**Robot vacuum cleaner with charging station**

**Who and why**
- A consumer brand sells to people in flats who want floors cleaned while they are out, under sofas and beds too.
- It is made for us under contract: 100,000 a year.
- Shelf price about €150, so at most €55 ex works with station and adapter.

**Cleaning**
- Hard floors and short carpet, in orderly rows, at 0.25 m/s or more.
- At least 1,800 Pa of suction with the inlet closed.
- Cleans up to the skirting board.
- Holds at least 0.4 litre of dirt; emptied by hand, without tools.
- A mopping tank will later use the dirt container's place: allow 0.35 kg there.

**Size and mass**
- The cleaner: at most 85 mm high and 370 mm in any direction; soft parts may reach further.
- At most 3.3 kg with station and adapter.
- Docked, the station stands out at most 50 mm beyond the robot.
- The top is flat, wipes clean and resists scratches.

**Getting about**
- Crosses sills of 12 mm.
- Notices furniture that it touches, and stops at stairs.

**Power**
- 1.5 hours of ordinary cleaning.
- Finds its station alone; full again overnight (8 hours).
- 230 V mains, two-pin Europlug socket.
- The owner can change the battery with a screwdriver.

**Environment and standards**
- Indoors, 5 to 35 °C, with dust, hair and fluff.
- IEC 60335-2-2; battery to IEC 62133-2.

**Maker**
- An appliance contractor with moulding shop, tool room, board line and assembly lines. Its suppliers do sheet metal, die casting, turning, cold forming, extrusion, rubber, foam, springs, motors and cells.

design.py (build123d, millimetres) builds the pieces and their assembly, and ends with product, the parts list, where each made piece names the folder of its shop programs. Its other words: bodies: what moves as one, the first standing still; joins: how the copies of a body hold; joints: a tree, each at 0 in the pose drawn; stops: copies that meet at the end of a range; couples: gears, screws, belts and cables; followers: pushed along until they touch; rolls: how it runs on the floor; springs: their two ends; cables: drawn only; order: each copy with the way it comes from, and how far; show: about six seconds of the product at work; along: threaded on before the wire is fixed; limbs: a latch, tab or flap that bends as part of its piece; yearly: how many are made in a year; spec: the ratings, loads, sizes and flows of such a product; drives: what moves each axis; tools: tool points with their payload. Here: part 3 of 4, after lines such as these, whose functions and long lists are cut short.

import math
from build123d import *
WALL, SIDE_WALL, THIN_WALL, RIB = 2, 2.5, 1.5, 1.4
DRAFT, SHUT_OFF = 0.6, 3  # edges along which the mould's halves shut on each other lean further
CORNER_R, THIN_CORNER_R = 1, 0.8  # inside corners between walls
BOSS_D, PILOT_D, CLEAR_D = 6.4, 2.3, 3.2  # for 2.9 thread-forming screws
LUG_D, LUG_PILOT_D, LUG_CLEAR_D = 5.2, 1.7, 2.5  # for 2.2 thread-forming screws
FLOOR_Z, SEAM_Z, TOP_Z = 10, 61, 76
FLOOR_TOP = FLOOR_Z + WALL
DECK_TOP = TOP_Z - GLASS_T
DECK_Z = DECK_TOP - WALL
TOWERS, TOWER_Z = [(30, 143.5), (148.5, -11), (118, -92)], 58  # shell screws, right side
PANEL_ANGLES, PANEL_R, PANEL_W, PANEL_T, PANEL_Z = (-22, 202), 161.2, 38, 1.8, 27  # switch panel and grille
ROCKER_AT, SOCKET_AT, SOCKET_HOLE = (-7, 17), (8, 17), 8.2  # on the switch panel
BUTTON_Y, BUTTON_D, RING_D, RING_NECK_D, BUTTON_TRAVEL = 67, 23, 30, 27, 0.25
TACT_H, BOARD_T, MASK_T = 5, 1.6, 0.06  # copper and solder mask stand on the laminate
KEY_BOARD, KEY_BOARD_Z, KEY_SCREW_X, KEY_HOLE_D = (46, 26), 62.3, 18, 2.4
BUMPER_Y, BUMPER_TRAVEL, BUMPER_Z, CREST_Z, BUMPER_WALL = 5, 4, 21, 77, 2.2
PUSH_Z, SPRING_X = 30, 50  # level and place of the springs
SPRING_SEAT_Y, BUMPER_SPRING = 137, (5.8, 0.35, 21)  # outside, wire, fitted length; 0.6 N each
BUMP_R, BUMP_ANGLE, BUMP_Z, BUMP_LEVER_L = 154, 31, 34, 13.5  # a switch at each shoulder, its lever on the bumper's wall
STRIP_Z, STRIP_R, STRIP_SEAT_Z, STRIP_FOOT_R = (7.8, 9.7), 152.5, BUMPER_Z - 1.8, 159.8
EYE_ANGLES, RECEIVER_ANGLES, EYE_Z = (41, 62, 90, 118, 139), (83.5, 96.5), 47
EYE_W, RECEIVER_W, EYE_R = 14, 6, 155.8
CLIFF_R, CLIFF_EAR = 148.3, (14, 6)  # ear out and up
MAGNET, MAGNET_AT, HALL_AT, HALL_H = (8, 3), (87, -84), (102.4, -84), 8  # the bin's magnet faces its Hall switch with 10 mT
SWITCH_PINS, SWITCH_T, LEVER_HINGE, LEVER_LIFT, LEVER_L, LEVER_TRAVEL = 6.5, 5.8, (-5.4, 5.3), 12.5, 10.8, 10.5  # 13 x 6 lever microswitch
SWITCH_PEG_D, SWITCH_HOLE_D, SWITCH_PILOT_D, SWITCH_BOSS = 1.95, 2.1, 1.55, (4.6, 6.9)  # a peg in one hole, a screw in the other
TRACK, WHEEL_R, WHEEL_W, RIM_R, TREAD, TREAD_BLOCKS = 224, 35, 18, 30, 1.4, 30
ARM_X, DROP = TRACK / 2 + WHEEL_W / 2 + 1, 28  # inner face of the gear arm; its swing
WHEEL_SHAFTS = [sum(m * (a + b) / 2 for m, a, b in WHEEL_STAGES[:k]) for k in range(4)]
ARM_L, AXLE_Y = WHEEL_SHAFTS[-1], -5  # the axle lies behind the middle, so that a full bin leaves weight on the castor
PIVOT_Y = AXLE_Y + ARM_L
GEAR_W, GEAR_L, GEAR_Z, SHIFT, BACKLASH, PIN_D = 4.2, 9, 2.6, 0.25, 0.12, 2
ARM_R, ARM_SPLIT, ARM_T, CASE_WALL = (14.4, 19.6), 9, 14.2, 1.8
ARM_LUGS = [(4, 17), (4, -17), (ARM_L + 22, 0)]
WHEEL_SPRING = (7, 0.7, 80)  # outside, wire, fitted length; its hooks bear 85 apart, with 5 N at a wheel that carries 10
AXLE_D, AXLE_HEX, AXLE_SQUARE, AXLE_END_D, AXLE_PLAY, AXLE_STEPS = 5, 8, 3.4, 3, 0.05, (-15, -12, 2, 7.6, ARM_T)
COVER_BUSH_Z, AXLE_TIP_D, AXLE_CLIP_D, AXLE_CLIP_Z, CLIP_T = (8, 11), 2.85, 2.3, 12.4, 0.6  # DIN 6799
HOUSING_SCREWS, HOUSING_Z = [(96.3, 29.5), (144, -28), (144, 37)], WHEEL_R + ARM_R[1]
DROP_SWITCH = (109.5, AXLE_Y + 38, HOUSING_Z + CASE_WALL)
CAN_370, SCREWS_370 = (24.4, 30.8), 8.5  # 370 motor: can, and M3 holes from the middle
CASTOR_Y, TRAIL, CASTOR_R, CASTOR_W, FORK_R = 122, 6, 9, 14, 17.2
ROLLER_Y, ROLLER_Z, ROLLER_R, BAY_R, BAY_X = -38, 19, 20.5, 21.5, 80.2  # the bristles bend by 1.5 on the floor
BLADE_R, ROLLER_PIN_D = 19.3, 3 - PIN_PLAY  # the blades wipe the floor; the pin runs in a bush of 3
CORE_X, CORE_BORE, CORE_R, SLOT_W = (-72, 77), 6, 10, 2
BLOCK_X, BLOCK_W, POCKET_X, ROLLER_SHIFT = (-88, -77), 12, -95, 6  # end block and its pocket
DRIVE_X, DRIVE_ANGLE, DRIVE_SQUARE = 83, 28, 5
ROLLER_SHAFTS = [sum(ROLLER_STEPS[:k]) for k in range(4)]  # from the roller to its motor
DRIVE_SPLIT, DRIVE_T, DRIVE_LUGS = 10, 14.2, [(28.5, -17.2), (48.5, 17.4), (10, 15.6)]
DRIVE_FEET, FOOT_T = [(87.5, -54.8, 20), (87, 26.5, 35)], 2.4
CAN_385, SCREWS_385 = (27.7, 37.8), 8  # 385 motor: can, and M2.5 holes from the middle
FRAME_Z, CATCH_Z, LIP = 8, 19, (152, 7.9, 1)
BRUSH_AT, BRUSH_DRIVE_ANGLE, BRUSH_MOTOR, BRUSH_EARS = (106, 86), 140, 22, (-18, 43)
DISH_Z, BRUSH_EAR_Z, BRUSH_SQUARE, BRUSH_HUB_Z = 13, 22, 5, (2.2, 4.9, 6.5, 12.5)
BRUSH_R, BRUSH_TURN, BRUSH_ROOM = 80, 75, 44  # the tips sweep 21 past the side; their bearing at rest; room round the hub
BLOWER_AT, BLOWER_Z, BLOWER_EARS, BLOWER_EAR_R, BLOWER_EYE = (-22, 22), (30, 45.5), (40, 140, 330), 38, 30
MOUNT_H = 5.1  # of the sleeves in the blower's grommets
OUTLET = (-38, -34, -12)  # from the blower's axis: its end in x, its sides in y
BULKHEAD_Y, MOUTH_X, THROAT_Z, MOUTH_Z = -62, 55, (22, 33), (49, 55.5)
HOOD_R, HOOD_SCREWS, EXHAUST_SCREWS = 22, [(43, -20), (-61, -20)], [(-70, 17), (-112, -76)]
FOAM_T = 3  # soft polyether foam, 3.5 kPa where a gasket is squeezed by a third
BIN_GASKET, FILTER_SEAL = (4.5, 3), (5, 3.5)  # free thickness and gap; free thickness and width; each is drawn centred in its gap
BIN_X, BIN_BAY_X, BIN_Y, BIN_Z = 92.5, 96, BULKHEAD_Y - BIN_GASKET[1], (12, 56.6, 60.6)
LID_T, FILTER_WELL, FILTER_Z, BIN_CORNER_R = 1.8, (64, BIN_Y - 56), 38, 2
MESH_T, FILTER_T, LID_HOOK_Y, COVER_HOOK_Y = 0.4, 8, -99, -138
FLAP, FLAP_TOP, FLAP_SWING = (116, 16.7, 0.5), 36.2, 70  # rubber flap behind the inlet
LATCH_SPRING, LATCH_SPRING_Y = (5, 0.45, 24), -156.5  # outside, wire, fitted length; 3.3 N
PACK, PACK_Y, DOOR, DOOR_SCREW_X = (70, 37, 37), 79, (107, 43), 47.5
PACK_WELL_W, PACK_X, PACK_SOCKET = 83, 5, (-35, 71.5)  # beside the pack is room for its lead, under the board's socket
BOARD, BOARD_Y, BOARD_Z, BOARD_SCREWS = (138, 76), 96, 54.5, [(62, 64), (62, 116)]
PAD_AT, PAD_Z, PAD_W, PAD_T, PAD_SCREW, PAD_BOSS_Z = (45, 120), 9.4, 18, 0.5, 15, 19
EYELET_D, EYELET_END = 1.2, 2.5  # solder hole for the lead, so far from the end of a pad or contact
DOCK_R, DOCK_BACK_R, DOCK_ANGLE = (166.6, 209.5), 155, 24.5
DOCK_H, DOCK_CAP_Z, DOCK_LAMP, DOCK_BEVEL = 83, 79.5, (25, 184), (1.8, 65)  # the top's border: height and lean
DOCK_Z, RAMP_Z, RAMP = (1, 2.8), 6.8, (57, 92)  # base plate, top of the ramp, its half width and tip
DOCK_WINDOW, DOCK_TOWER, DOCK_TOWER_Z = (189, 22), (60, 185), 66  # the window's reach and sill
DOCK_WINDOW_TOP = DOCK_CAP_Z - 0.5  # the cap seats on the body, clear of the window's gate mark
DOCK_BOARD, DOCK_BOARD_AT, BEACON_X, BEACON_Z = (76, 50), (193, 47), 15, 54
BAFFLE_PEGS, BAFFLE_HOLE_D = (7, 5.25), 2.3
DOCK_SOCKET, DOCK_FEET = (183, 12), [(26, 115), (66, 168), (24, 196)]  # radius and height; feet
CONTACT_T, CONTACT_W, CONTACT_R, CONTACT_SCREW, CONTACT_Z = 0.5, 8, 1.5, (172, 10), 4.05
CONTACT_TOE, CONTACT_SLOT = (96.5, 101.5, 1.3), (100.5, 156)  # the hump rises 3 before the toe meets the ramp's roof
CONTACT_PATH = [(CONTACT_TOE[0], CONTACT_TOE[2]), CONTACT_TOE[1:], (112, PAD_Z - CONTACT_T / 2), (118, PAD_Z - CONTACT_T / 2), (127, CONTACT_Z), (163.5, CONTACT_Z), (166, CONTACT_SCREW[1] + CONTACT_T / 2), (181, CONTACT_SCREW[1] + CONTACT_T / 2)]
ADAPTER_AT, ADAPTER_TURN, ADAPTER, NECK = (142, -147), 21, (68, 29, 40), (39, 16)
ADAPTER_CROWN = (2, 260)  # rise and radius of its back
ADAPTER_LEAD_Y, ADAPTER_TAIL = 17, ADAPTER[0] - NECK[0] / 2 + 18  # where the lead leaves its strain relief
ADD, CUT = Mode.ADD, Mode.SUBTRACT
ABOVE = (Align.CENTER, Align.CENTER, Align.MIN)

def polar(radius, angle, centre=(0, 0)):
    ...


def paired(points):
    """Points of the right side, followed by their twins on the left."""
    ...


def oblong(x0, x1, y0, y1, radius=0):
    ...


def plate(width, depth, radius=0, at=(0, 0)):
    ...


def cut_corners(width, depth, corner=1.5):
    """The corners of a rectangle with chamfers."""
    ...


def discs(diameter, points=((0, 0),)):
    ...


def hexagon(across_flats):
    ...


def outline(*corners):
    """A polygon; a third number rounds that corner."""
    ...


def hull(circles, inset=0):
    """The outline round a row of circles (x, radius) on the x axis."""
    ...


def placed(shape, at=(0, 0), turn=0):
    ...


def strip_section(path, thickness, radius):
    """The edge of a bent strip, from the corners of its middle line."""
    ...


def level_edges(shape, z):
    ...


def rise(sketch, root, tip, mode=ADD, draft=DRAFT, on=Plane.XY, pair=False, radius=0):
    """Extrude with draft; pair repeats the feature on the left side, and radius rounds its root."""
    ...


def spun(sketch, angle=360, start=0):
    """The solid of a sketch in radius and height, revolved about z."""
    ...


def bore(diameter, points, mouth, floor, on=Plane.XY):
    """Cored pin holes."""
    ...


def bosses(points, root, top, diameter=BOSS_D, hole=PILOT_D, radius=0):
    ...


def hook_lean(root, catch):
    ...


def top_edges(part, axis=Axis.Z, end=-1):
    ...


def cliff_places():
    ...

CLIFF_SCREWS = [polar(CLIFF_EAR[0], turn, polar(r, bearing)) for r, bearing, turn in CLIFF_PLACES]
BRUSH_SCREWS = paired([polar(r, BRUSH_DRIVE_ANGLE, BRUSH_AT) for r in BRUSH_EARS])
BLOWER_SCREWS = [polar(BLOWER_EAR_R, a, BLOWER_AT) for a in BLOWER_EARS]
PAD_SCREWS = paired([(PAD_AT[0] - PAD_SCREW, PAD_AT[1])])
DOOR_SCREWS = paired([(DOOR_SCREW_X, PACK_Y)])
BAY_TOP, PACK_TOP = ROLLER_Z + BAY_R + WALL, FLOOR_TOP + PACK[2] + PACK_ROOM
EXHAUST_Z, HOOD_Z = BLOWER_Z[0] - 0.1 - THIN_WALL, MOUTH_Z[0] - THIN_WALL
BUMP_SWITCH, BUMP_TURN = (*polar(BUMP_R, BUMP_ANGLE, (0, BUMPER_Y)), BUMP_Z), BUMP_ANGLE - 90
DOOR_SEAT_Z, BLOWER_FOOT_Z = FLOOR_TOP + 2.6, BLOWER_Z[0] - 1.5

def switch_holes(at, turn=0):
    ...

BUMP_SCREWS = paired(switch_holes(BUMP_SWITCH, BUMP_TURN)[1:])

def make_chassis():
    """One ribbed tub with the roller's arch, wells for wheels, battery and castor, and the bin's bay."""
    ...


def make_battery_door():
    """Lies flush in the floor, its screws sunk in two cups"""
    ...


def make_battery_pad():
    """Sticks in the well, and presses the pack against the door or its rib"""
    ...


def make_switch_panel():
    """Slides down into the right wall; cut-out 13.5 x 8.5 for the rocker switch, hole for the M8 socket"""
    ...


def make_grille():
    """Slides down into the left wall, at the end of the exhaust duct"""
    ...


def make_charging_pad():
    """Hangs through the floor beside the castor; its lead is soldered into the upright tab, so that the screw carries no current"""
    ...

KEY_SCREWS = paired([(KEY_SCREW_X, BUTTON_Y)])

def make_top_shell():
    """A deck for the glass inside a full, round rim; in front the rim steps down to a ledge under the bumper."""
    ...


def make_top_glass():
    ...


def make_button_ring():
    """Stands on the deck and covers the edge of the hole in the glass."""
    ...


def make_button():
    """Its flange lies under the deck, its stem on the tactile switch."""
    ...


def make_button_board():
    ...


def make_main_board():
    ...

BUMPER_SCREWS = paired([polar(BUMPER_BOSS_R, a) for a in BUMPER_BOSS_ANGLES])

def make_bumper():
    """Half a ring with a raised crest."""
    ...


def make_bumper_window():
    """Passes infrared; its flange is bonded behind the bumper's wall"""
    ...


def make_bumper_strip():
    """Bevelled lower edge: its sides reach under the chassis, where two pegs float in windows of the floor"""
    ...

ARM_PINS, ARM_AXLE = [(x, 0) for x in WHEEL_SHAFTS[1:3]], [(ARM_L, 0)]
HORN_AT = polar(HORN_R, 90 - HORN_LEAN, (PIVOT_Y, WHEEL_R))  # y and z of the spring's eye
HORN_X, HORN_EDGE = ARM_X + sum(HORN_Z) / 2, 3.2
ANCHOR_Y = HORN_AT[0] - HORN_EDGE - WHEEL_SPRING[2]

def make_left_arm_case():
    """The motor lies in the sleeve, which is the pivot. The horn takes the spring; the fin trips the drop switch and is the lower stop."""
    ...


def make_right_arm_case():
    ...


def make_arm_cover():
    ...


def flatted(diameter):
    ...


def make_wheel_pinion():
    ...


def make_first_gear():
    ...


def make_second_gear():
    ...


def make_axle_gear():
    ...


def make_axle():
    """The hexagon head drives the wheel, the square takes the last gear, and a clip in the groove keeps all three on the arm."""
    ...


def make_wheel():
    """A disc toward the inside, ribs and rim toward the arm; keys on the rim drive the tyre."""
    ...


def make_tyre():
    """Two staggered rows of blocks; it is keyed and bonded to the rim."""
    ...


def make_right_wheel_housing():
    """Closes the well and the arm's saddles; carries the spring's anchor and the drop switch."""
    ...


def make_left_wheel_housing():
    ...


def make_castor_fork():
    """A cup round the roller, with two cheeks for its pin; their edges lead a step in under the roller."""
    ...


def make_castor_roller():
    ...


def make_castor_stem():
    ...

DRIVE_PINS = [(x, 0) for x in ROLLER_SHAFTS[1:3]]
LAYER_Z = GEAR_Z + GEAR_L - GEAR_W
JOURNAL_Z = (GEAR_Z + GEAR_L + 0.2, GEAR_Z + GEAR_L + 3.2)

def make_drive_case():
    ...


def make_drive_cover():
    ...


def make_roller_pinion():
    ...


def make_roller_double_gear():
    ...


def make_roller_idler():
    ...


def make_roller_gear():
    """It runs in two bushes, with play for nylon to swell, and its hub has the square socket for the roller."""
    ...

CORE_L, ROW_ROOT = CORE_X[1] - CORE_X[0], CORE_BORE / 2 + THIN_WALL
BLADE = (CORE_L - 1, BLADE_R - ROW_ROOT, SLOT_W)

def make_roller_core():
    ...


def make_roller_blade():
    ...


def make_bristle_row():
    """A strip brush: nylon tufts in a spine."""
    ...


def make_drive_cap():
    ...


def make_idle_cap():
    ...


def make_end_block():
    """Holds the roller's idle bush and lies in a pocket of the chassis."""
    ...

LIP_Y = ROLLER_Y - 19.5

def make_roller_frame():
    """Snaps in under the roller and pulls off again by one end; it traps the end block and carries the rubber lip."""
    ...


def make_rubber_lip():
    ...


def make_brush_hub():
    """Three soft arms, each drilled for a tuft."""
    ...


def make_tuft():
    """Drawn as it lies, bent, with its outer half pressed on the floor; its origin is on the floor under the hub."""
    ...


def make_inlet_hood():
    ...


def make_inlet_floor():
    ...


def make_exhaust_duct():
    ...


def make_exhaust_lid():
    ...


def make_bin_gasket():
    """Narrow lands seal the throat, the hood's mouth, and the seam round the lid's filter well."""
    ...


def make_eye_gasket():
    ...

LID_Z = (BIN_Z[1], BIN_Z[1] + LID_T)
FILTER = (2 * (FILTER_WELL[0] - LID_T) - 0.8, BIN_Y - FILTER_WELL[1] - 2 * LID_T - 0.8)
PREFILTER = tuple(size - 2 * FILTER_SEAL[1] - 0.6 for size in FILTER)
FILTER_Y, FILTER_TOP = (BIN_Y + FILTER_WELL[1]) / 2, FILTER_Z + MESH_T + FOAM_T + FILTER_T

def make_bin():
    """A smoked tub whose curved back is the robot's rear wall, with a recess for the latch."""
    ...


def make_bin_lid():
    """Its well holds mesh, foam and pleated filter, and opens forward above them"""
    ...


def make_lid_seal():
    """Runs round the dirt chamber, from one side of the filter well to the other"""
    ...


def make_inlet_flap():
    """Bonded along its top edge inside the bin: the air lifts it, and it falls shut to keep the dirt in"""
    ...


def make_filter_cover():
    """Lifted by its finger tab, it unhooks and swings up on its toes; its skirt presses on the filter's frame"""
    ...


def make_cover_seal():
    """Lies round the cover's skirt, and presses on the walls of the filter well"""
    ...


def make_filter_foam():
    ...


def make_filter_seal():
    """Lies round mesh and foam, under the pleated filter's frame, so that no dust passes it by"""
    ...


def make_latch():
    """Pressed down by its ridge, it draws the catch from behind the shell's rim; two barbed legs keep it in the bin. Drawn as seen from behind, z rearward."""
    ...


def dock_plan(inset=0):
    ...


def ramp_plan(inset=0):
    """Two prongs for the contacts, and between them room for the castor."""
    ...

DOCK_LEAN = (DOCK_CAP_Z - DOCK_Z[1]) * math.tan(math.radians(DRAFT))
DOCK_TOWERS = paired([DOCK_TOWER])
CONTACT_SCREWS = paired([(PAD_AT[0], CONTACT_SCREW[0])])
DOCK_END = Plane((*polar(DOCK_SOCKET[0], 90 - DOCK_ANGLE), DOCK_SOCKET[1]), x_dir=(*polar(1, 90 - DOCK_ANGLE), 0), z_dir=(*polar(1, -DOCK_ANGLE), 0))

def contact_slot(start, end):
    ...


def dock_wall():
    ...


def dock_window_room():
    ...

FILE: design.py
def make_dock_base():
    low, top = DOCK_Z
    y, z = DOCK_BOARD_AT
    with BuildPart() as base:
        rise(dock_plan() + ramp_plan(), low, top, draft=0)
        rise((dock_plan(WALL + 0.2) - dock_plan(WALL + 1.5)) - oblong(-RAMP[0], RAMP[0], 0, DOCK_R[0] + 8), top, top + 1.5, draft=0)
        rise(discs(11, DOCK_TOWERS), top, DOCK_TOWER_Z)
        rise(discs(7.6, DOCK_TOWERS), low, DOCK_TOWER_Z - WALL, CUT)
        bore(CLEAR_D, DOCK_TOWERS, DOCK_TOWER_Z - WALL, DOCK_TOWER_Z)
        bosses(CONTACT_SCREWS, top, CONTACT_SCREW[1], LUG_D, LUG_PILOT_D)
        rise(contact_slot(CONTACT_TOE[0] - 1, CONTACT_TOE[1] + 5), low, top, CUT, 0, pair=True)
        # slotted posts for the board
        half, middle = DOCK_BOARD[0] / 2, y - BOARD_T / 2
        rise(oblong(half - 3, half + 2.4, middle - 3.1, middle + 3.1), top, z, pair=True)
        rise(oblong(half - 4, half + 0.6, middle - 1.3, middle + 1.3), z, top, CUT, pair=True)
        rise(plate(RIB + 0.2, 3.4, at=(half - 2, middle)), top, z - DOCK_BOARD[1] / 2, pair=True)
    return base.part


def dock_body_blank():
    low = DOCK_Z[1]
    with BuildPart() as body:
        add(dock_wall())
        add(dock_window_room(), mode=CUT)
        front = discs(2 * (DOCK_R[0] + WALL - 0.1))
        rise(ramp_plan() & front, low, RAMP_Z, draft=20)
        fillet(level_edges(body.part, RAMP_Z).sort_by_distance((0, DOCK_R[0], RAMP_Z))[0], CORNER_R)
        rise(ramp_plan(1.7) & discs(2 * (DOCK_R[0] + 4)), low, RAMP_Z - THIN_WALL, CUT, 20)
        rise(contact_slot(*CONTACT_SLOT), RAMP_Z, low + 1, CUT, 0, pair=True)
    return body.part


def make_dock_body():
    """Back and ends of the head, and the low ramp that reaches under the robot."""
    with BuildPart() as body:
        add(dock_body_blank())
        bore(SOCKET_HOLE, [(0, 0)], 1, -4, DOCK_END)  # for the M8 socket
    return body.part


def make_dock_window():
    """The dark, glossy front, which passes infrared."""
    with BuildPart() as window:
        add(dock_wall() & dock_window_room())
        split(bisect_by=Plane.XY.offset(DOCK_WINDOW_TOP), keep=Keep.BOTTOM)
    return window.part


def make_dock_cap():
    y, z = DOCK_BOARD_AT
    under = DOCK_H - WALL
    with BuildPart() as cap:
        rise(dock_plan(DOCK_LEAN), DOCK_CAP_Z, DOCK_H - DOCK_BEVEL[0], draft=0)
        rise(dock_plan(DOCK_LEAN), DOCK_H - DOCK_BEVEL[0], DOCK_H, draft=DOCK_BEVEL[1])
        rise(dock_plan(DOCK_LEAN + WALL + 0.1), DOCK_CAP_Z, DOCK_CAP_Z - 2.5, draft=0)
        rise(dock_plan(DOCK_LEAN + WALL + 1.4), DOCK_CAP_Z - 2.5, under, CUT)
        bosses(DOCK_TOWERS, under, DOCK_TOWER_Z)
        rise(plate(RIB, 8, at=(DOCK_BOARD[0] / 2 - 2, y - BOARD_T / 2)), under, z + DOCK_BOARD[1] / 2, pair=True)  # keeps the board down
        rise(discs(6, [DOCK_LAMP]), under, under - 1.5)
        bore(3.05, [DOCK_LAMP], under - 2, DOCK_H)
        rise(discs(6, [DOCK_LAMP]), DOCK_H, DOCK_H - 0.8, CUT, 62)  # the lamp sits in a dimple
    return cap.part


BAFFLE_HOLES = paired([(BAFFLE_PEGS[0], BEACON_Z + BAFFLE_PEGS[1] - DOCK_BOARD_AT[1])])


def make_dock_board():
    with BuildPart() as board:
        rise(outline(*cut_corners(*DOCK_BOARD)), 0, BOARD_T, draft=0)
        bore(BAFFLE_HOLE_D, BAFFLE_HOLES, 0, BOARD_T)
    return board.part


def make_baffle():
    """A finned channel narrows the middle beacon's beam, and two shutters cut the outer beams off at the middle line. It stands out from the board along -y"""
    x, z = BAFFLE_PEGS
    under, length = z - 0.75, 19
    roof, shutter = oblong(-BEACON_X - 2, BEACON_X + 2, -length, -MASK_T, 1), 0.9 - length
    fins = [p for y in (-11, -14.2, -17.4) for p in ((4, y + 0.6, THIN_CORNER_R), (1.1, y + 0.6), (1.1, y - 0.6), (4, y - 0.6, THIN_CORNER_R))]
    wall = outline((5.5, -0.1), (4, -0.1), *fins[:-2], (1.1, shutter), (BEACON_X + 0.5, shutter), (BEACON_X + 0.5, shutter + RIB), (5.5, shutter + RIB, THIN_CORNER_R))
    with BuildPart() as baffle:
        rise(wall, under, -5, pair=True, radius=THIN_CORNER_R)
        rise(roof, under, -5, Mode.INTERSECT, 0)
        rise(roof, under, under + THIN_WALL, draft=0)
        rise(oblong(x - 0.75, x + 0.75, -1, BOARD_T + 1), under, under + THIN_WALL, draft=0, pair=True)
    return baffle.part


def make_dock_contact():
    """A leaf whose hump presses on the robot's pad; its lead is soldered into the tail, so that the screw carries no current"""
    with BuildPart() as contact:
        rise(strip_section(CONTACT_PATH, CONTACT_T, CONTACT_R), -CONTACT_W / 2, CONTACT_W / 2, draft=0, on=Plane.YZ)
        bore(LUG_CLEAR_D, [(0, CONTACT_SCREW[0])], 6, 12)
        bore(EYELET_D, [(0, CONTACT_PATH[-1][0] - EYELET_END)], 6, 12)
    return contact.part


# ---------------------------------------------------------------- springs and bought parts


def tube(outside, inside, length):
    with BuildPart() as part:
        Cylinder(outside / 2, length, align=ABOVE)
        if inside:
            Cylinder(inside / 2, length, align=ABOVE, mode=CUT)
    return part.part


def coil(outside, wire, length):
    return tube(outside, outside - 2 * wire, length)


def make_wheel_spring():
    return coil(*WHEEL_SPRING)


def make_bumper_spring():
    return coil(*BUMPER_SPRING)


def make_latch_spring():
    return coil(*LATCH_SPRING)


def make_screw(d, length, head_d, head_h, pointed=True):
    """A pan head with a cross recess."""
    tip = [(d / 2, 0.8 * d - length), (0.1 * d, -length)] if pointed else [(d / 2, 0.12 * d - length), (0.38 * d, -length)]
    with BuildPart() as screw:
        add(spun(outline((0, head_h), (0.31 * head_d, head_h), (head_d / 2, head_h / 2), (head_d / 2, 0), (d / 2, 0), *tip, (0, -length))))
        rise(plate(0.5 * head_d, 0.12 * head_d) + plate(0.12 * head_d, 0.5 * head_d), head_h, 0.45 * head_h, CUT, 0)
    return screw.part


def make_pin(d, length):
    with BuildPart() as pin:
        Cylinder(d / 2, length, align=ABOVE)
        chamfer(pin.edges().filter_by(GeomType.CIRCLE), d / 10)
    return pin.part


def make_knurled_pin(d, length, knurl):
    with BuildPart() as pin:
        add(make_pin(d, length))
        with BuildSketch(Plane.XY.offset(knurl[0])):
            with PolarLocations(d / 2, 12):
                Rectangle(0.2, 0.2, rotation=45)
        extrude(amount=knurl[1] - knurl[0], mode=CUT)
    return pin.part


def make_bush(inside, outside, length):
    with BuildPart() as bush:
        add(tube(outside, inside, length))
        chamfer(bush.edges().filter_by(GeomType.CIRCLE), 0.2)
    return bush.part


def make_clip(groove, outside):
    with BuildPart() as clip:
        rise(discs(outside) - discs(groove) - outline((0, -0.4 * groove), (4, -groove / 2), (4, groove / 2), (0, 0.4 * groove)), 0, CLIP_T, draft=0)
    return clip.part


def motor_can(can, boss, shaft_d, holes, thread):
    """A drawn steel can behind z = 0, with a plastic end cap and two tapped holes along y."""
    d, length = can
    add(spun(outline((0, 0), (d / 2, 0, 1), (d / 2, 5 - length), (0, 5 - length))))
    rise(discs(d - 0.8), 5 - length, -length, draft=0)
    rise(discs(boss), 0, 1.6, draft=0)
    rise(plate(0.3 * d, 2, at=(0, d / 2)) + plate(0.3 * d, 2, at=(0, -d / 2)), 7 - length, 11 - length, CUT, 0)  # cooling windows
    bore(thread, [(0, holes), (0, -holes)], 0, -4)
    bore(shaft_d + 0.04, [(0, 0)], 3, -length - 6)


def make_wheel_motor():
    tail = -CAN_370[1]
    with BuildPart() as motor:
        rise(discs(CAN_370[0] - 1) + oblong(-7, 7, 0, 17), tail, tail - 2.4, draft=0)  # encoder board
        rise(oblong(-6, 6, 11.5, 17), tail - 2.4, tail - 6.4, draft=0)  # six-way socket
        rise(discs(3, [polar(8.4, 225), polar(8.4, 315)]), tail - 2.4, tail - 5.4, draft=0)  # Hall sensors
        motor_can(CAN_370, 6.4, 2, SCREWS_370, 3)
    return motor.part


def make_wheel_rotor():
    tail = -CAN_370[1] - 3
    with BuildPart() as rotor:
        rise(discs(2), WALL, tail, draft=0)
        rise(flatted(2), WALL, 8, draft=0)
        rise(discs(13), tail, tail - 2.6, draft=0)  # encoder magnet
    return rotor.part


def make_roller_motor():
    with BuildPart() as motor:
        rise(discs(10), -CAN_385[1], -CAN_385[1] - 2.5, draft=0)
        rise(plate(0.5, 2.8, at=(9, 0)), -CAN_385[1], -CAN_385[1] - 5, draft=0, pair=True)  # terminals
        motor_can(CAN_385, 10, 2.3, SCREWS_385, 2.5)
    return motor.part


def make_roller_rotor():
    with BuildPart() as rotor:
        rise(discs(2.3), WALL, -CAN_385[1] - 2, draft=0)
        rise(flatted(2.3), WALL, 11, draft=0)
    return rotor.part


def make_brush_gearmotor():
    """Its output is at the origin, its short can stands on the gear case."""
    low = DISH_Z + WALL
    with BuildPart() as unit:
        rise(hull([(0, 13), (BRUSH_MOTOR, 17)]), low, low + 13, draft=0)
        rise(hull([(BRUSH_EARS[0], 3.8), (BRUSH_EARS[1], 3.8)]), BRUSH_EAR_Z, BRUSH_EAR_Z + WALL, draft=0)
        rise(discs(32, [(BRUSH_MOTOR, 0)]), low + 13, low + 29, draft=0)
        rise(discs(30.6, [(BRUSH_MOTOR, 0)]), low + 29, low + 32, draft=0)
        rise(discs(7, [(BRUSH_MOTOR, 0)]) + plate(3, 0.6, at=(BRUSH_MOTOR, 9)) + plate(3, 0.6, at=(BRUSH_MOTOR, -9)), low + 32, low + 34, draft=0)
        bore(CLEAR_D, [(x, 0) for x in BRUSH_EARS], low, low + 12)
        bore(8.1, [(0, 0)], low, low + 8)
    return unit.part


def make_brush_shaft():
    floor, top = BRUSH_HUB_Z[2:]
    with BuildPart() as shaft:
        rise(discs(8), top, DISH_Z + WALL + 7.9, draft=0)
        rise(plate(BRUSH_SQUARE, BRUSH_SQUARE), top, floor, draft=0)
        bore(LUG_PILOT_D, [(0, 0)], floor, floor + 6)
    return shaft.part

def scroll_plan(inset=0):
    """A spiral of three arcs that widens clockwise to the outlet."""
    end, rear, front = OUTLET
    with BuildSketch() as sketch:
        with BuildLine():
            points = [polar(r - inset, a) for r, a in ((29, 200), (29.5, 145), (30, 90), (31, 45), (32, 0), (33, -45), (-rear, -90))]
            for k in (0, 2, 4):
                ThreePointArc(*points[k:k + 3])
            Polyline(points[-1], (end - inset, rear + inset), (end - inset, front - inset), (points[0][0], front - inset), points[0])
        make_face()
    return sketch.sketch


def make_blower():
    low, top = BLOWER_Z
    ears = [polar(BLOWER_EAR_R, a) for a in BLOWER_EARS]
    with BuildPart() as blower:
        for angle in BLOWER_EARS:
            rise(placed(hull([(24, 5), (BLOWER_EAR_R, 5)]), turn=angle), low, low + WALL, draft=0)
        rise(scroll_plan(), low, top, draft=0)
        rise(discs(38), low, low - 13, draft=0)  # brushless motor and its driver
        rise(scroll_plan(THIN_WALL), low + THIN_WALL, top - THIN_WALL, CUT, 0)
        bore(BLOWER_EYE, [(0, 0)], top, top - WALL)
        bore(3.05, [(0, 0)], low + WALL, low - 10)
        bore(6, ears, low, low + WALL)
    return blower.part


def make_impeller():
    low, top = BLOWER_Z[0] + THIN_WALL + 0.6, BLOWER_Z[1] - THIN_WALL - 0.6
    with BuildPart() as impeller:
        rise(discs(3), low, BLOWER_Z[0] - 9.9, draft=0)
        rise(discs(52), low, low + 1, draft=0)
        rise(discs(52) - discs(BLOWER_EYE - 1), top - 1, top, draft=0)
        rise(discs(10), low + 1, low + 5, draft=30)
        for k in range(9):
            rise(placed(placed(oblong(0, 15, -0.5, 0.5), (13.5, 0), 52), turn=40 * k), low + 1, top - 1, draft=0)
    return impeller.part


def make_blower_mount():
    """A rubber grommet round the blower's ear."""
    with BuildPart() as mount:
        add(spun(outline((2.02, 0), (4.5, 0), (4.5, 1.5), (3, 1.5), (3, 3.5), (4.5, 3.5), (4.5, 5), (2.02, 5))))
    return mount.part


def make_mount_sleeve():
    """Takes the screw's force; its flange squeezes the grommet."""
    with BuildPart() as sleeve:
        add(spun(outline((1.55, 0), (2, 0), (2, MOUNT_H - 0.5), (4, MOUNT_H - 0.5), (4, MOUNT_H), (1.55, MOUNT_H))))
    return sleeve.part


def make_battery():
    """Four 18650 cells in a sleeve."""
    with BuildPart() as pack:
        rise(oblong(-PACK[1] / 2, PACK[1] / 2, 0, PACK[2], 9), -PACK[0] / 2, PACK[0] / 2, draft=0, on=Plane.YZ)
    return pack.part


def make_lever_switch():
    with BuildPart() as case:
        rise(oblong(-6.4, 6.4, -1.5, 5, 0.4), 0, SWITCH_T, draft=0)
        for x in (-5.08, 0, 5.08):
            rise(plate(0.5, 3.5, at=(x, -3.25)), SWITCH_T / 2 - 0.6, SWITCH_T / 2 + 0.6, draft=0)
        bore(SWITCH_HOLE_D, paired([(SWITCH_PINS / 2, 0)]), 0, SWITCH_T)
        bore(1.3, [LEVER_HINGE], SWITCH_T / 2 - 1.7, SWITCH_T / 2 + 1.7)
    return case.part


def make_switch_lever(length):
    with BuildPart() as lever:
        rise(placed(discs(1.2) + oblong(0, length, -0.15, 0.15), LEVER_HINGE, LEVER_LIFT), SWITCH_T / 2 - 1.6, SWITCH_T / 2 + 1.6, draft=0)
    return lever.part


def make_tact_switch():
    with BuildPart() as switch:
        Box(6, 6, 3.5, align=ABOVE)
        rise(plate(9, 0.7, at=(0, 2.25)) + plate(9, 0.7, at=(0, -2.25)), 0, 0.3, draft=0)
        bore(3.7, [(0, 0)], 3.5, 2.2)
    return switch.part


def make_tact_button():
    with BuildPart() as button:
        rise(discs(3.5), 2.7, TACT_H, draft=0)
    return button.part


def wall_sensor(width, lenses):
    """A holder whose grooves slide down over the edges of a notch; it looks along x."""
    height = SEAM_Z - EYE_Z
    with BuildPart() as sensor:
        rise(oblong(-6, 2.4, -width / 2, width / 2) + oblong(-2.4, -1.1, -width / 2 - 1.6, width / 2 + 1.6) + oblong(1, 2.4, -width / 2 - 1.6, width / 2 + 1.6), 0, height, draft=0)
        bore(4, [(y, height / 2) for y in lenses], 2.4, 0.5, Plane.YZ)
        rise(discs(3, [(y, height / 2) for y in lenses]), 0.5, 2, draft=20, on=Plane.YZ)
    return sensor.part


def make_obstacle_sensor():
    return wall_sensor(EYE_W, (-3.5, 3.5))


def make_dock_receiver():
    return wall_sensor(RECEIVER_W, (0,))


def make_cliff_sensor():
    out, up = CLIFF_EAR
    with BuildPart() as sensor:
        rise(plate(20, 8, 1), 0, 12, draft=0)
        rise(plate(16, 6, 1), 0, -WALL, draft=0)
        rise(hull([(6, 3), (out, 3)]), up, up + THIN_WALL, draft=0)
        bore(LUG_CLEAR_D, [(out, 0)], up, up + THIN_WALL)
        bore(4, paired([(4, 0)]), -WALL, -1)
    return sensor.part


def make_hall_sensor():
    with BuildPart() as sensor:
        rise(plate(7, 14, 1), 0, HALL_H, draft=0)
    return sensor.part


def make_rocker_switch():
    with BuildPart() as switch:
        rise(plate(10.5, 15, 0.8), 0, THIN_WALL, draft=0)
        rise(plate(8.3, 13.3), 0, -10, draft=0)
        rise(plate(9.3, 5), -PANEL_T, -PANEL_T - 3, draft=9)  # barbs
        rise(plate(3, 0.6, at=(0, 3)) + plate(3, 0.6, at=(0, -3)), -10, -15, draft=0)
        rise(outline((-5.5, 1), (5.5, 1), (5.5, 1.8), (0, 2.2), (-5, 3.6)), -3.4, 3.4, draft=0, on=Plane.YZ)
    return switch.part


def make_socket():
    """For a 5.5 x 2.1 barrel plug."""
    with BuildPart() as socket:
        add(spun(outline((0, -13), (3.25, -13), (3.25, -8), (4, -8), (4, 0), (5, 0), (5, 2), (2.85, 2), (2.85, -7.5), (1, -7.5), (1, 0.5), (0, 0.5))))
    return socket.part


def make_socket_nut():
    with BuildPart() as nut:
        rise(hexagon(13) - discs(8), 0, 4, draft=0)
    return nut.part


def make_lamp():
    with BuildPart() as lamp:
        add(spun(outline((0, 0), (1.9, 0), (1.9, 1), (1.5, 1), (1.5, 5.2, 1.4), (0, 5.2))))
        rise(plate(0.5, 0.5, at=(1.25, 0)), 0, -4, draft=0, pair=True)
    return lamp.part


def make_mesh():
    with BuildPart() as mesh:
        rise(plate(*PREFILTER, 2), 0, MESH_T, draft=0)
    return mesh.part


def make_pleated_filter():
    pleats, frame = 24, FILTER_SEAL[1]
    half = FILTER[0] / 2 - frame + 0.5
    fold = [(-half + half * k / pleats, 0.8 + (FILTER_T - 2.2) * (k % 2)) for k in range(2 * pleats + 1)]
    with BuildPart() as cartridge:
        rise(plate(*FILTER, 2) - plate(FILTER[0] - 2 * frame, FILTER[1] - 2 * frame), 0, FILTER_T, draft=0)
        rise(outline(*fold, *[(x, z + 0.9) for x, z in fold[::-1]]), 1 - FILTER[1] / 2, FILTER[1] / 2 - 1, draft=0, on=Plane.XZ)
    return cartridge.part


def make_adapter():
    """Lies on its side; the origin is under the root of the neck, and the pins point to -y."""
    length, thick, height = ADAPTER
    neck_d, neck_l = NECK
    x0, z = -neck_d / 2, height / 2
    with BuildPart() as adapter:
        rise(oblong(x0, x0 + length, 0, height, 7), 0, -thick - ADAPTER_CROWN[0] - 1, draft=0, on=Plane.XZ)
        rise(discs(2 * ADAPTER_CROWN[1], [(x0 + length / 2, thick + ADAPTER_CROWN[0] - ADAPTER_CROWN[1])]), -1, height + 1, Mode.INTERSECT, 0)
        fillet(adapter.faces().sort_by(Axis.Y)[-1].edges(), 3)
        rise(outline((-7, 13, 1.5), (8, 13, 1.5), (0.5, 26, 1.5)), height, height - 0.8, CUT, 45)  # thumb grips
        rise(outline((-7, 13, 1.5), (8, 13, 1.5), (0.5, 26, 1.5)), 0, 0.8, CUT, 45)
        rise(oblong(x0 - 1, x0 + length + 1, -1, height + 1) - oblong(x0 + 0.4, x0 + length - 0.4, 0.4, height - 0.4, 6.6), -9.6, -10.2, CUT, 0, Plane.XZ)  # seam of the case
        rise(discs(neck_d, [(0, z)]), 0, neck_l, draft=2, on=Plane.XZ)
        rise(discs(neck_d + 1, [(0, z)]) - discs(neck_d - 1.8, [(0, z)]), neck_l - 3.5, neck_l - 3, CUT, 0, Plane.XZ)  # seam of the plug's insert
        rise(outline((0, z - 17.6, 1), (6.8, z - 11.5, 1), (6.8, z + 11.5, 1), (0, z + 17.6, 1), (-6.8, z + 11.5, 1), (-6.8, z - 11.5, 1)), neck_l, neck_l + 18, draft=0, on=Plane.XZ)
        pins = [(0, z - 9.5), (0, z + 9.5)]
        rise(discs(3.6, pins), neck_l + 18, neck_l + 28, draft=0, on=Plane.XZ)
        rise(discs(4, pins), neck_l + 28, neck_l + 37, draft=0, on=Plane.XZ)
        fillet(top_edges(adapter, Axis.Y, 0), 1.6)
        rise(discs(8, [(ADAPTER_LEAD_Y, z)]), x0 + length, ADAPTER_TAIL - 8, draft=3, on=Plane.YZ)  # strain relief
        rise(discs(5.5, [(ADAPTER_LEAD_Y, z)]), ADAPTER_TAIL - 8, ADAPTER_TAIL, draft=4, on=Plane.YZ)
    return adapter.part


def make_plug():
    """The adapter's 5.5 x 2.1 barrel plug; its barrel points to -z."""
    with BuildPart() as plug:
        add(spun(outline((0, 26), (2.2, 26), (3, 18), (4.5, 17), (4.5, 0), (2.75, 0), (2.75, -9), (0.98, -9), (0.98, -1), (0, -1))))
    return plug.part


# ---------------------------------------------------------------- places

SIDES = (("right", 1), ("left", -1))
FLIP = Rot(180, 0, 0)
ARMS = [Plane((s * ARM_X, PIVOT_Y, WHEEL_R), x_dir=(0, -1, 0), z_dir=(s, 0, 0)).location for _, s in SIDES]
MOTORS = [ARMS[0] * Rot(0, 0, 180), ARMS[1]]
DRIVE = Plane((DRIVE_X, ROLLER_Y, ROLLER_Z), x_dir=(0, *polar(1, DRIVE_ANGLE)), z_dir=(1, 0, 0)).location
CORE_MIDDLE = sum(CORE_X) / 2 - DRIVE_X
BRUSHES = [Location((*BRUSH_AT, 0), (0, 0, BRUSH_DRIVE_ANGLE)), Location((-BRUSH_AT[0], BRUSH_AT[1], 0), (0, 0, 180 - BRUSH_DRIVE_ANGLE))]
SWEEPERS = [Location((s * BRUSH_AT[0], BRUSH_AT[1], 0), (0, 0, 90 + s * (BRUSH_TURN - 90))) for _, s in SIDES]
PANELS = [Plane((*polar(PANEL_R - PANEL_T, a), PANEL_Z), x_dir=(*polar(1, a + 90), 0), z_dir=(*polar(1, a), 0)).location for a in PANEL_ANGLES]
FRONT = Pos(0, BUMPER_Y, 0)
DOCK_JACK = FRONT * DOCK_END.location * Pos(0, 0, -0.05)
ADAPTER_PLACE = Location((*ADAPTER_AT, 0), (0, 0, ADAPTER_TURN))
KEY_PLACE = Pos(0, BUTTON_Y, KEY_BOARD_Z + BOARD_T)
DOCK_BOARD_Y = BUMPER_Y + DOCK_BOARD_AT[0]
PACK_PADS = [Pos(PACK_X, PACK_Y, PACK_TOP) * FLIP, Pos(PACK_WELL_W / 2, PACK_Y, FLOOR_TOP) * Rot(0, -90 - DRAFT, 0) * Pos(PACK[2] / 2, 0, 0)]
FLAP_PLACE = Pos(0, BIN_Y - WALL - hook_lean(BIN_Z[2], FLAP_TOP), FLAP_TOP) * Rot(90 - DRAFT, 0, 0)


def switch_places(at, way, turn=0):
    """Right and left; the levers' tips point outboard (way 1) or toward the middle (way -1)."""
    return [Pos(s * at[0], at[1], at[2] + SWITCH_T / 2) * Rot(0, 0, s * turn) * Rot(0, 90 - 90 * s * way, 0) * Pos(0, 0, -SWITCH_T / 2) for _, s in SIDES]


BUMP_PLACES, DROP_PLACES = switch_places(BUMP_SWITCH, -1, BUMP_TURN), switch_places(DROP_SWITCH, 1)


def pointing(at, way):
    return Plane(at, z_dir=way).location


def row_place(turn, radius):
    return DRIVE * Rot(0, 0, turn) * Plane((radius, -SLOT_W / 2, CORE_MIDDLE), x_dir=(0, 0, 1), z_dir=(0, 1, 0)).location


if __name__ == "__main__":
    long_screw, screw = make_screw(2.9, 13, 5.5, 2.4), make_screw(2.9, 9.5, 5.5, 2.4)
    small_screw, short_screw = make_screw(2.2, 9.5, 4.2, 1.8), make_screw(2.2, 6.5, 4.2, 1.8)
    m3_screw, m25_screw, switch_screw = make_screw(3, 5, 5.6, 2.4, False), make_screw(2.5, 5, 5, 2.1, False), make_screw(2, 12, 3.8, 1.66)
    gear_pin, small_bush, axle_bush = make_pin(PIN_D, 12), make_bush(3, 6, 3), make_bush(5, 9, 5)
    arm_cover, wheel_motor, wheel_rotor, wheel_pinion = make_arm_cover(), make_wheel_motor(), make_wheel_rotor(), make_wheel_pinion()
    first_gear, second_gear, axle_gear, axle, wheel, tyre = make_first_gear(), make_second_gear(), make_axle_gear(), make_axle(), make_wheel(), make_tyre()
    wheel_spring, bumper_spring, switch = make_wheel_spring(), make_bumper_spring(), make_lever_switch()
    bump_lever, drop_lever, battery_pad = make_switch_lever(BUMP_LEVER_L), make_switch_lever(LEVER_L), make_battery_pad()
    blade, bristles, gearmotor, brush_shaft, brush_hub, tuft = make_roller_blade(), make_bristle_row(), make_brush_gearmotor(), make_brush_shaft(), make_brush_hub(), make_tuft()
    eye, receiver, cliff_sensor, mount, pad, contact = make_obstacle_sensor(), make_dock_receiver(), make_cliff_sensor(), make_blower_mount(), make_charging_pad(), make_dock_contact()
    socket, nut, foot, sleeve, axle_clip = make_socket(), make_socket_nut(), tube(10, 0, DOCK_Z[0]), make_mount_sleeve(), make_clip(AXLE_CLIP_D, 6)
    assembly = Compound(children=[
        Pos(0, 0, 0) * make_chassis(),  # Chassis-1
        Pos(0, 0, 0) * make_top_shell(),  # Top shell-1
        Pos(0, 0, DECK_TOP) * make_top_glass(),  # Top glass-1
        *[Pos(x, y, TOWER_Z - WALL) * FLIP * long_screw for x, y in paired(TOWERS)],  # Shell screw
        Pos(0, BUTTON_Y, DECK_TOP) * make_button_ring(),  # Button ring-1
        Pos(0, BUTTON_Y, DECK_Z) * make_button(),  # Button-1
        Pos(0, BUTTON_Y, KEY_BOARD_Z) * make_button_board(),  # Button board-1
        KEY_PLACE * make_tact_switch(),  # Tactile switch-1
        KEY_PLACE * make_tact_button(),  # Tactile plunger-1
        *[Pos(x, y, KEY_BOARD_Z) * FLIP * short_screw for x, y in KEY_SCREWS],  # Button board screw
        FRONT * make_bumper(),  # Bumper-1
        FRONT * make_bumper_window(),  # Bumper window-1
        FRONT * make_bumper_strip(),  # Bumper strip-1
        *[FRONT * Pos(x, y, STRIP_SEAT_Z) * FLIP * small_screw for x, y in BUMPER_SCREWS],  # Strip screw
        *[pointing((s * SPRING_X, SPRING_SEAT_Y, PUSH_Z), (0, 1, 0)) * bumper_spring for _, s in SIDES],  # Bumper spring
        *[place * switch for place in BUMP_PLACES],  # Bump switch
        *[place * bump_lever for place in BUMP_PLACES],  # Bump lever
        *[Pos(x, y, BUMP_Z + SWITCH_T) * switch_screw for x, y in BUMP_SCREWS],  # Bump switch screw
        *[Location((*polar(EYE_R, a), EYE_Z), (0, 0, a)) * eye for a in EYE_ANGLES],  # Obstacle sensor
        *[Location((*polar(EYE_R, a), EYE_Z), (0, 0, a)) * receiver for a in RECEIVER_ANGLES],  # Dock receiver
        *[place * cliff_sensor for place in cliff_places()],  # Cliff sensor
        *[Pos(x, y, FLOOR_TOP + CLIFF_EAR[1] + THIN_WALL) * short_screw for x, y in CLIFF_SCREWS],  # Cliff screw
        Pos(*HALL_AT, FLOOR_TOP) * make_hall_sensor(),  # Bin sensor-1
        *[Location((s * PAD_AT[0], PAD_AT[1], PAD_Z), (0, 0, 90 - 90 * s)) * pad for _, s in SIDES],  # Charging pad
        *[Pos(x, y, PAD_BOSS_Z + PAD_T) * short_screw for x, y in PAD_SCREWS],  # Pad screw
        PANELS[0] * make_switch_panel(),  # Switch panel-1
        PANELS[0] * Pos(*ROCKER_AT, PANEL_T) * make_rocker_switch(),  # Power switch-1
        PANELS[0] * Pos(*SOCKET_AT, PANEL_T) * socket,  # Charging socket-1
        PANELS[0] * Pos(*SOCKET_AT, -4) * Rot(0, 0, 30) * nut,  # Socket nut-1
        PANELS[1] * make_grille(),  # Grille-1
        Pos(PACK_X, PACK_Y, FLOOR_TOP) * make_battery(),  # Battery-1
        *[place * battery_pad for place in PACK_PADS],  # Battery pad
        Pos(0, PACK_Y, FLOOR_Z) * make_battery_door(),  # Battery door-1
        *[Pos(x, y, DOOR_SEAT_Z - WALL) * FLIP * screw for x, y in DOOR_SCREWS],  # Door screw
        Pos(0, BOARD_Y, BOARD_Z) * make_main_board(),  # Main board-1
        *[Pos(x, y, BOARD_Z + BOARD_T) * screw for x, y in paired(BOARD_SCREWS)],  # Board screw
        ARMS[0] * make_right_arm_case(),  # Right arm case-1
        ARMS[1] * make_left_arm_case(),  # Left arm case-1
        *[arm * arm_cover for arm in ARMS],  # Arm cover
        *[arm * Pos(x, y, ARM_SPLIT + WALL) * small_screw for arm in ARMS for x, y in ARM_LUGS],  # Arm screw
        *[place * wheel_motor for place in MOTORS],  # Wheel motor
        *[arm * wheel_rotor for arm in ARMS],  # Wheel rotor
        *[arm * Pos(0, y, CASE_WALL) * m3_screw for arm in ARMS for y in (SCREWS_370, -SCREWS_370)],  # Wheel motor screw
        *[arm * Pos(0, 0, GEAR_Z - 0.4) * wheel_pinion for arm in ARMS],  # Wheel pinion
        *[arm * Pos(x, y, 1) * gear_pin for arm in ARMS for x, y in ARM_PINS],  # Arm pin
        *[arm * Pos(WHEEL_SHAFTS[1], 0, GEAR_Z) * first_gear for arm in ARMS],  # First gear
        *[arm * Pos(WHEEL_SHAFTS[2], 0, GEAR_Z + GEAR_L) * FLIP * second_gear for arm in ARMS],  # Second gear
        *[arm * Pos(ARM_L, 0, AXLE_STEPS[2]) * axle_gear for arm in ARMS],  # Axle gear
        *[arm * Pos(ARM_L, 0, CASE_WALL - 5) * axle_bush for arm in ARMS],  # Axle bush
        *[arm * Pos(ARM_L, 0, COVER_BUSH_Z[0]) * small_bush for arm in ARMS],  # Cover bush
        *[arm * Pos(ARM_L, 0, 0) * axle for arm in ARMS],  # Axle
        *[arm * Pos(ARM_L, 0, AXLE_CLIP_Z) * Rot(0, 0, 180) * axle_clip for arm in ARMS],  # Axle clip
        *[arm * Pos(ARM_L, 0, 0) * wheel for arm in ARMS],  # Wheel
        *[arm * Pos(ARM_L, 0, 0) * tyre for arm in ARMS],  # Tyre
        Pos(0, 0, 0) * make_right_wheel_housing(),  # Right wheel housing-1
        Pos(0, 0, 0) * make_left_wheel_housing(),  # Left wheel housing-1
        *[Pos(x, y, WHEEL_R + WALL) * screw for x, y in paired(HOUSING_SCREWS)],  # Housing screw
        *[pointing((s * HORN_X, ANCHOR_Y, HORN_AT[1]), (0, 1, 0)) * wheel_spring for _, s in SIDES],  # Wheel spring
        *[place * switch for place in DROP_PLACES],  # Drop switch
        *[place * drop_lever for place in DROP_PLACES],  # Drop lever
        *[Pos(x, y, DROP_SWITCH[2] + SWITCH_T) * switch_screw for x, y in paired(switch_holes(DROP_SWITCH)[1:])],  # Drop switch screw
        Pos(0, CASTOR_Y, 0) * make_castor_fork(),  # Castor fork-1
        Pos(0, CASTOR_Y, 0) * make_castor_stem(),  # Castor stem-1
        pointing((-10, CASTOR_Y - TRAIL, CASTOR_R), (1, 0, 0)) * make_knurled_pin(3, 20, (17.2, 19.6)),  # Castor pin-1
        pointing((0, CASTOR_Y - TRAIL, CASTOR_R), (1, 0, 0)) * make_castor_roller(),  # Castor roller-1
        DRIVE * make_drive_case(),  # Drive case-1
        DRIVE * make_drive_cover(),  # Drive cover-1
        *[DRIVE * Pos(x, y, DRIVE_SPLIT + WALL) * small_screw for x, y in DRIVE_LUGS],  # Drive cover screw
        *[Pos(x, y, z + FOOT_T) * screw for x, y, z in DRIVE_FEET],  # Drive screw
        DRIVE * make_bush(10, 14, 4),  # Drive bush-1
        DRIVE * Pos(0, 0, JOURNAL_Z[0]) * make_bush(4, 7, 3),  # Gear bush-1
        *[DRIVE * Pos(x, y, 1) * gear_pin for x, y in DRIVE_PINS],  # Drive pin
        DRIVE * Pos(ROLLER_SHAFTS[3], 0, 0) * make_roller_motor(),  # Roller motor-1
        DRIVE * Pos(ROLLER_SHAFTS[3], 0, 0) * make_roller_rotor(),  # Roller rotor-1
        *[DRIVE * Pos(ROLLER_SHAFTS[3], y, CASE_WALL) * m25_screw for y in (SCREWS_385, -SCREWS_385)],  # Roller motor screw
        DRIVE * Pos(ROLLER_SHAFTS[3], 0, GEAR_Z - 0.4) * make_roller_pinion(),  # Roller pinion-1
        DRIVE * Pos(ROLLER_SHAFTS[2], 0, GEAR_Z) * Rot(0, 0, 180) * make_roller_double_gear(),  # Roller double gear-1
        DRIVE * Pos(ROLLER_SHAFTS[1], 0, LAYER_Z + GEAR_W) * FLIP * make_roller_idler(),  # Roller idler-1
        DRIVE * make_roller_gear(),  # Roller gear-1
        DRIVE * Pos(0, 0, CORE_X[0] - DRIVE_X) * make_roller_core(),  # Roller core-1
        *[row_place(a, ROW_ROOT + BLADE[1] / 2) * blade for a in (0, 180)],  # Roller blade
        *[row_place(a, ROW_ROOT) * bristles for a in (90, 270)],  # Bristle row
        DRIVE * Pos(0, 0, CORE_X[1] - DRIVE_X) * make_drive_cap(),  # Drive cap-1
        DRIVE * Pos(0, 0, CORE_X[0] - DRIVE_X) * FLIP * make_idle_cap(),  # Idle cap-1
        pointing((BLOCK_X[1] - 7, ROLLER_Y, ROLLER_Z), (1, 0, 0)) * make_knurled_pin(ROLLER_PIN_D, 20, (7.5, 12.5)),  # Roller pin-1
        pointing((BLOCK_X[1], ROLLER_Y, ROLLER_Z), (-1, 0, 0)) * make_end_block(),  # End block-1
        pointing((BLOCK_X[1], ROLLER_Y, ROLLER_Z), (-1, 0, 0)) * small_bush,  # Roller bush-1
        Pos(0, 0, 0) * make_roller_frame(),  # Roller frame-1
        Plane((2.5, LIP_Y + LIP[2], FRAME_Z - LIP[1] / 2), x_dir=(1, 0, 0), z_dir=(0, -1, 0)).location * make_rubber_lip(),  # Rubber lip-1
        *[place * gearmotor for place in BRUSHES],  # Brush gearmotor
        *[place * brush_shaft for place in SWEEPERS],  # Brush shaft
        *[Pos(x, y, BRUSH_EAR_Z + WALL) * screw for x, y in BRUSH_SCREWS],  # Gearmotor screw
        *[place * brush_hub for place in SWEEPERS],  # Brush hub
        *[place * Rot(0, 0, 120 * k) * tuft for place in SWEEPERS for k in range(3)],  # Tuft
        *[place * Pos(0, 0, BRUSH_HUB_Z[1]) * FLIP * short_screw for place in SWEEPERS],  # Brush screw
        Pos(*BLOWER_AT, 0) * make_blower(),  # Blower-1
        Pos(*BLOWER_AT, 0) * make_impeller(),  # Impeller-1
        *[Pos(x, y, BLOWER_FOOT_Z) * mount for x, y in BLOWER_SCREWS],  # Blower mount
        *[Pos(x, y, BLOWER_FOOT_Z) * sleeve for x, y in BLOWER_SCREWS],  # Mount sleeve
        *[Pos(x, y, BLOWER_FOOT_Z + MOUNT_H) * long_screw for x, y in BLOWER_SCREWS],  # Blower screw
        Pos(*BLOWER_AT, BLOWER_Z[1]) * make_eye_gasket(),  # Eye gasket-1
        Pos(0, 0, 0) * make_inlet_floor(),  # Inlet floor-1
        Pos(0, 0, 0) * make_inlet_hood(),  # Inlet hood-1
        *[Pos(x, y, MOUTH_Z[0]) * screw for x, y in HOOD_SCREWS],  # Hood screw
        Pos(0, 0, 0) * make_exhaust_duct(),  # Exhaust duct-1
        Pos(0, 0, 0) * make_exhaust_lid(),  # Exhaust lid-1
        *[Pos(x, y, EXHAUST_Z + THIN_WALL) * screw for x, y in EXHAUST_SCREWS],  # Exhaust screw
        Plane.XZ.offset(-(BULKHEAD_Y + BIN_Y + BIN_GASKET[0]) / 2).location * make_bin_gasket(),  # Bin gasket-1
        Pos(0, 0, 0) * make_bin(),  # Bin-1
        Pos(0, 0, 0) * make_bin_lid(),  # Bin lid-1
        Pos(0, 0, LID_Z[0] - FOAM_T) * make_lid_seal(),  # Lid seal-1
        FLAP_PLACE * make_inlet_flap(),  # Inlet flap-1
        Pos(0, FILTER_Y, (FILTER_Z + FILTER_TOP - FILTER_T - FILTER_SEAL[0]) / 2) * make_filter_seal(),  # Filter seal-1
        Pos(0, FILTER_Y, FILTER_Z) * make_mesh(),  # Filter mesh-1
        Pos(0, FILTER_Y, FILTER_Z + MESH_T) * make_filter_foam(),  # Filter foam-1
        Pos(0, FILTER_Y, FILTER_TOP - FILTER_T) * make_pleated_filter(),  # Pleated filter-1
        Pos(0, 0, 0) * make_filter_cover(),  # Filter cover-1
        Pos(0, 0, LID_Z[1] - FOAM_T) * make_cover_seal(),  # Cover seal-1
        pointing((*MAGNET_AT, BIN_Z[0] + WALL + MAGNET[0] / 2), (1, 0, 0)) * tube(MAGNET[0], 0, MAGNET[1]),  # Bin magnet-1
        Plane.XZ.location * make_latch(),  # Latch-1
        Pos(0, LATCH_SPRING_Y, BIN_Z[0] + WALL) * make_latch_spring(),  # Latch spring-1
        FRONT * make_dock_base(),  # Dock base-1
        FRONT * make_dock_body(),  # Dock body-1
        FRONT * make_dock_window(),  # Dock window-1
        FRONT * make_dock_cap(),  # Dock cap-1
        *[FRONT * Pos(x, y, DOCK_TOWER_Z - WALL) * FLIP * long_screw for x, y in DOCK_TOWERS],  # Dock screw
        *[FRONT * Pos(x, y, 0) * foot for x, y in paired(DOCK_FEET)],  # Dock foot
        Plane((0, DOCK_BOARD_Y, DOCK_BOARD_AT[1]), x_dir=(1, 0, 0), z_dir=(0, -1, 0)).location * make_dock_board(),  # Dock board-1
        Pos(0, DOCK_BOARD_Y - BOARD_T, BEACON_Z) * make_baffle(),  # Baffle-1
        *[FRONT * Pos(s * PAD_AT[0], 0, 0) * contact for _, s in SIDES],  # Dock contact

        *[FRONT * Pos(x, y, CONTACT_SCREW[1] + CONTACT_T) * short_screw for x, y in CONTACT_SCREWS],  # Contact screw
        FRONT * Pos(*DOCK_LAMP, DOCK_H - WALL - 2.5) * make_lamp(),  # Dock lamp-1
        DOCK_JACK * socket,  # Dock socket-1
        DOCK_JACK * Pos(0, 0, -WALL - 4.1) * nut,  # Socket nut-2
        DOCK_JACK * Pos(0, 0, 2) * make_plug(),  # Adapter plug-1
        ADAPTER_PLACE * make_adapter(),  # Adapter-1
    ])


# ---------------------------------------------------------------- product

WHITE, BLACK, DARK, GREY, SMOKED = "#eceef0 plastic", "#121214 plastic", "#2b2b2d plastic", "#b9b8b2 plastic", "#4a4846 plastic"
IVORY, BLUE, STEEL = "#efe9d8 plastic", "#2f9fc4 plastic", "zinc steel"


def made(material, finish, *names, **more):
    return {name: {"folder": name.lower().replace(" ", "_"), "material": material, "finish": finish, **more} for name in names}


def standard(size, *names, finish=STEEL):
    return {name: {"bought": size, "finish": finish} for name in names}


def unit(sold_as, material, finish, grams, **more):
    return {"bought": sold_as, "material": material, "finish": finish, "grams": grams, **more}


def tapped(d, pitch, offset, depth=4):
    return [{"male": False, "d": d, "pitch": pitch, "from": [0, y, 0], "to": [0, y, -depth]} for y in (offset, -offset)]


def copies(name, last, first=1):
    return [f"{name}-{k}" for k in range(first, last + 1)]


def point(place, *at):
    return [round(v, 3) for v in (place * Pos(*at)).position]


def heading(place, *way):
    return [round(b - a, 4) for a, b in zip(place.position, (place * Pos(*way)).position)]


def hinge(name, on, at, axis, **more):
    return {"name": name, "type": "hinge", "on": on, "moves": name, "at": list(at), "axis": list(axis), **more}


def slide(name, on, at, axis, travel, **more):
    return {"name": name, "type": "slide", "on": on, "moves": name, "at": list(at), "axis": list(axis), "range": [0, travel], **more}


def lever_joint(name, place):
    return hinge(name, "chassis", point(place, *LEVER_HINGE, SWITCH_T / 2), heading(place, 0, 0, -1), range=[0, LEVER_TRAVEL])


def put(names, way, travel, **more):
    return {"put": [names] if isinstance(names, str) else names, "from": list(way), "travel": travel, **more}


X, Y, UP, LEFT, REAR, DOWN = (1, 0, 0), (0, 1, 0), (0, 0, 1), (-1, 0, 0), (0, -1, 0), (0, 0, -1)
WHEEL_MOTOR = "brushed DC motor 370, 12 V, 5600 rpm, 4 mN m rated, 20 mN m stall at 1.2 A, with Hall encoder"
ROLLER_MOTOR = "brushed DC motor RS-385 with cooling windows, 12 V, 9500 rpm, 8 mN m rated"
BRUSH_MOTOR_UNIT = "DC gear motor for a side brush, 12 V 0.15 A, 40:1, 150 rpm"
BLOWER = "brushless DC motor with centrifugal blower and driver, 14.4 V 15 W, 20000 rpm and 2000 Pa sealed, 7 mN m rated at 15000 rpm"
MICROSWITCH = "lever microswitch 12.8 x 5.8, 0.8 N, 30 V 0.1 A"
BUMP_MICROSWITCH = "low-force lever microswitch 12.8 x 5.8, lever 13.5, 0.3 N, 30 V 0.1 A"
TACT = "tactile switch 6 x 6 x 5, surface mount, 1.6 N"
ADAPTER_UNIT = "plug-in power supply 230 V to 19 V, 0.6 A, Europlug, DC plug 5.5 x 2.1"

pieces = {
    **made("ABS", WHITE, "Top shell", "Bumper"),
    **made("ABS", DARK, "Chassis", "Bumper strip", "Battery door", "Switch panel", "Grille", "Right wheel housing", "Left wheel housing", "Wheel", "Roller core"),
    **made("ABS", BLACK, "Right arm case", "Left arm case", "Arm cover", "Drive case", "Drive cover", "Dock base", "Dock body", "Dock cap", "Baffle"),
    **made("ABS", GREY, "Inlet floor", "Inlet hood", "Exhaust duct", "Exhaust lid"),
    **made("ABS", BLUE, "Roller frame", "Drive cap", "Idle cap", "End block"),
    **made("ABS", "#45434f chrome", "Button", "Button ring"),
    **made("PC", "#0b0a0d plastic", "Bumper window", "Dock window"),
    **made("PC", SMOKED, "Bin", "Bin lid", "Filter cover"),
    **made("acetal (POM)", IVORY, "Wheel pinion", "Second gear", "Roller pinion", "Roller idler"),
    **made("PA6", "#d9cfb4 plastic", "First gear", "Axle gear", "Roller double gear", "Roller gear"),
    **made("acetal (POM)", BLACK, "Castor fork", "Latch"),
    **made("PA6", WHITE, "Castor roller"),
    **made("TPU", BLUE, "Brush hub"),
    **made("rubber NR", "dark grey rubber", "Tyre", "Roller blade", "Rubber lip", "Inlet flap"),
    **made("foam", "black foam", "Bin gasket", "Eye gasket", "Filter foam", "Filter seal", "Lid seal", "Cover seal", "Battery pad"),
    **made("cold-heading steel C10C", STEEL, "Axle", "Castor stem"),
    **made("spring steel", "steel", "Wheel spring", "Bumper spring", "Latch spring"),
    **made("brass C260", "nickel", "Charging pad"),
    **made("phosphor bronze", "nickel", "Dock contact", flexible=True),
    **made("FR4", "green", "Main board", "Button board", "Dock board"),
    **standard("TAPPING 2.9x13", "Shell screw", "Blower screw", "Dock screw"),
    **standard("TAPPING 2.9x9.5", "Door screw", "Board screw", "Housing screw", "Drive screw", "Gearmotor screw", "Hood screw", "Exhaust screw"),
    **standard("TAPPING 2.2x9.5", "Strip screw", "Arm screw", "Drive cover screw"),
    **standard("TAPPING 2.2x6.5", "Button board screw", "Cliff screw", "Pad screw", "Contact screw", "Brush screw"),
    **standard("TAPPING 2x12", "Bump switch screw", "Drop switch screw"),
    **standard("ISO7045 M3x5", "Wheel motor screw"),  # with a locking patch on the thread
    **standard("ISO7045 M2.5x5", "Roller motor screw"),  # with a locking patch on the thread
    **standard("ISO2338 2x12", "Arm pin", "Drive pin", finish="steel"),
    **standard("DIN6799 2.3", "Axle clip"),
    **standard("ISO4035 M8x1", "Socket nut"),
    **standard("JACK 5.5x2.1", "Charging socket", "Dock socket", finish=BLACK),
    **standard("MAGNET 8x3", "Bin magnet", finish="nickel"),
    **standard("LED 3", "Dock lamp", finish="#4c5450 plastic"),
    "Castor pin": unit("steel pin 3 x 20, knurled at one end", "steel", "steel", 1.1),
    "Roller pin": unit("ground steel pin 2.95 x 20, knurled in the middle", "steel", "steel", 1.1),
    "Dock foot": unit("self-adhesive rubber foot 10 x 1", "rubber", "black rubber", 0.1),
    "Top glass": unit("toughened glass disc 284 x 3, drilled, printed white on its back", "glass", "#dfe1d6 paint", 470),
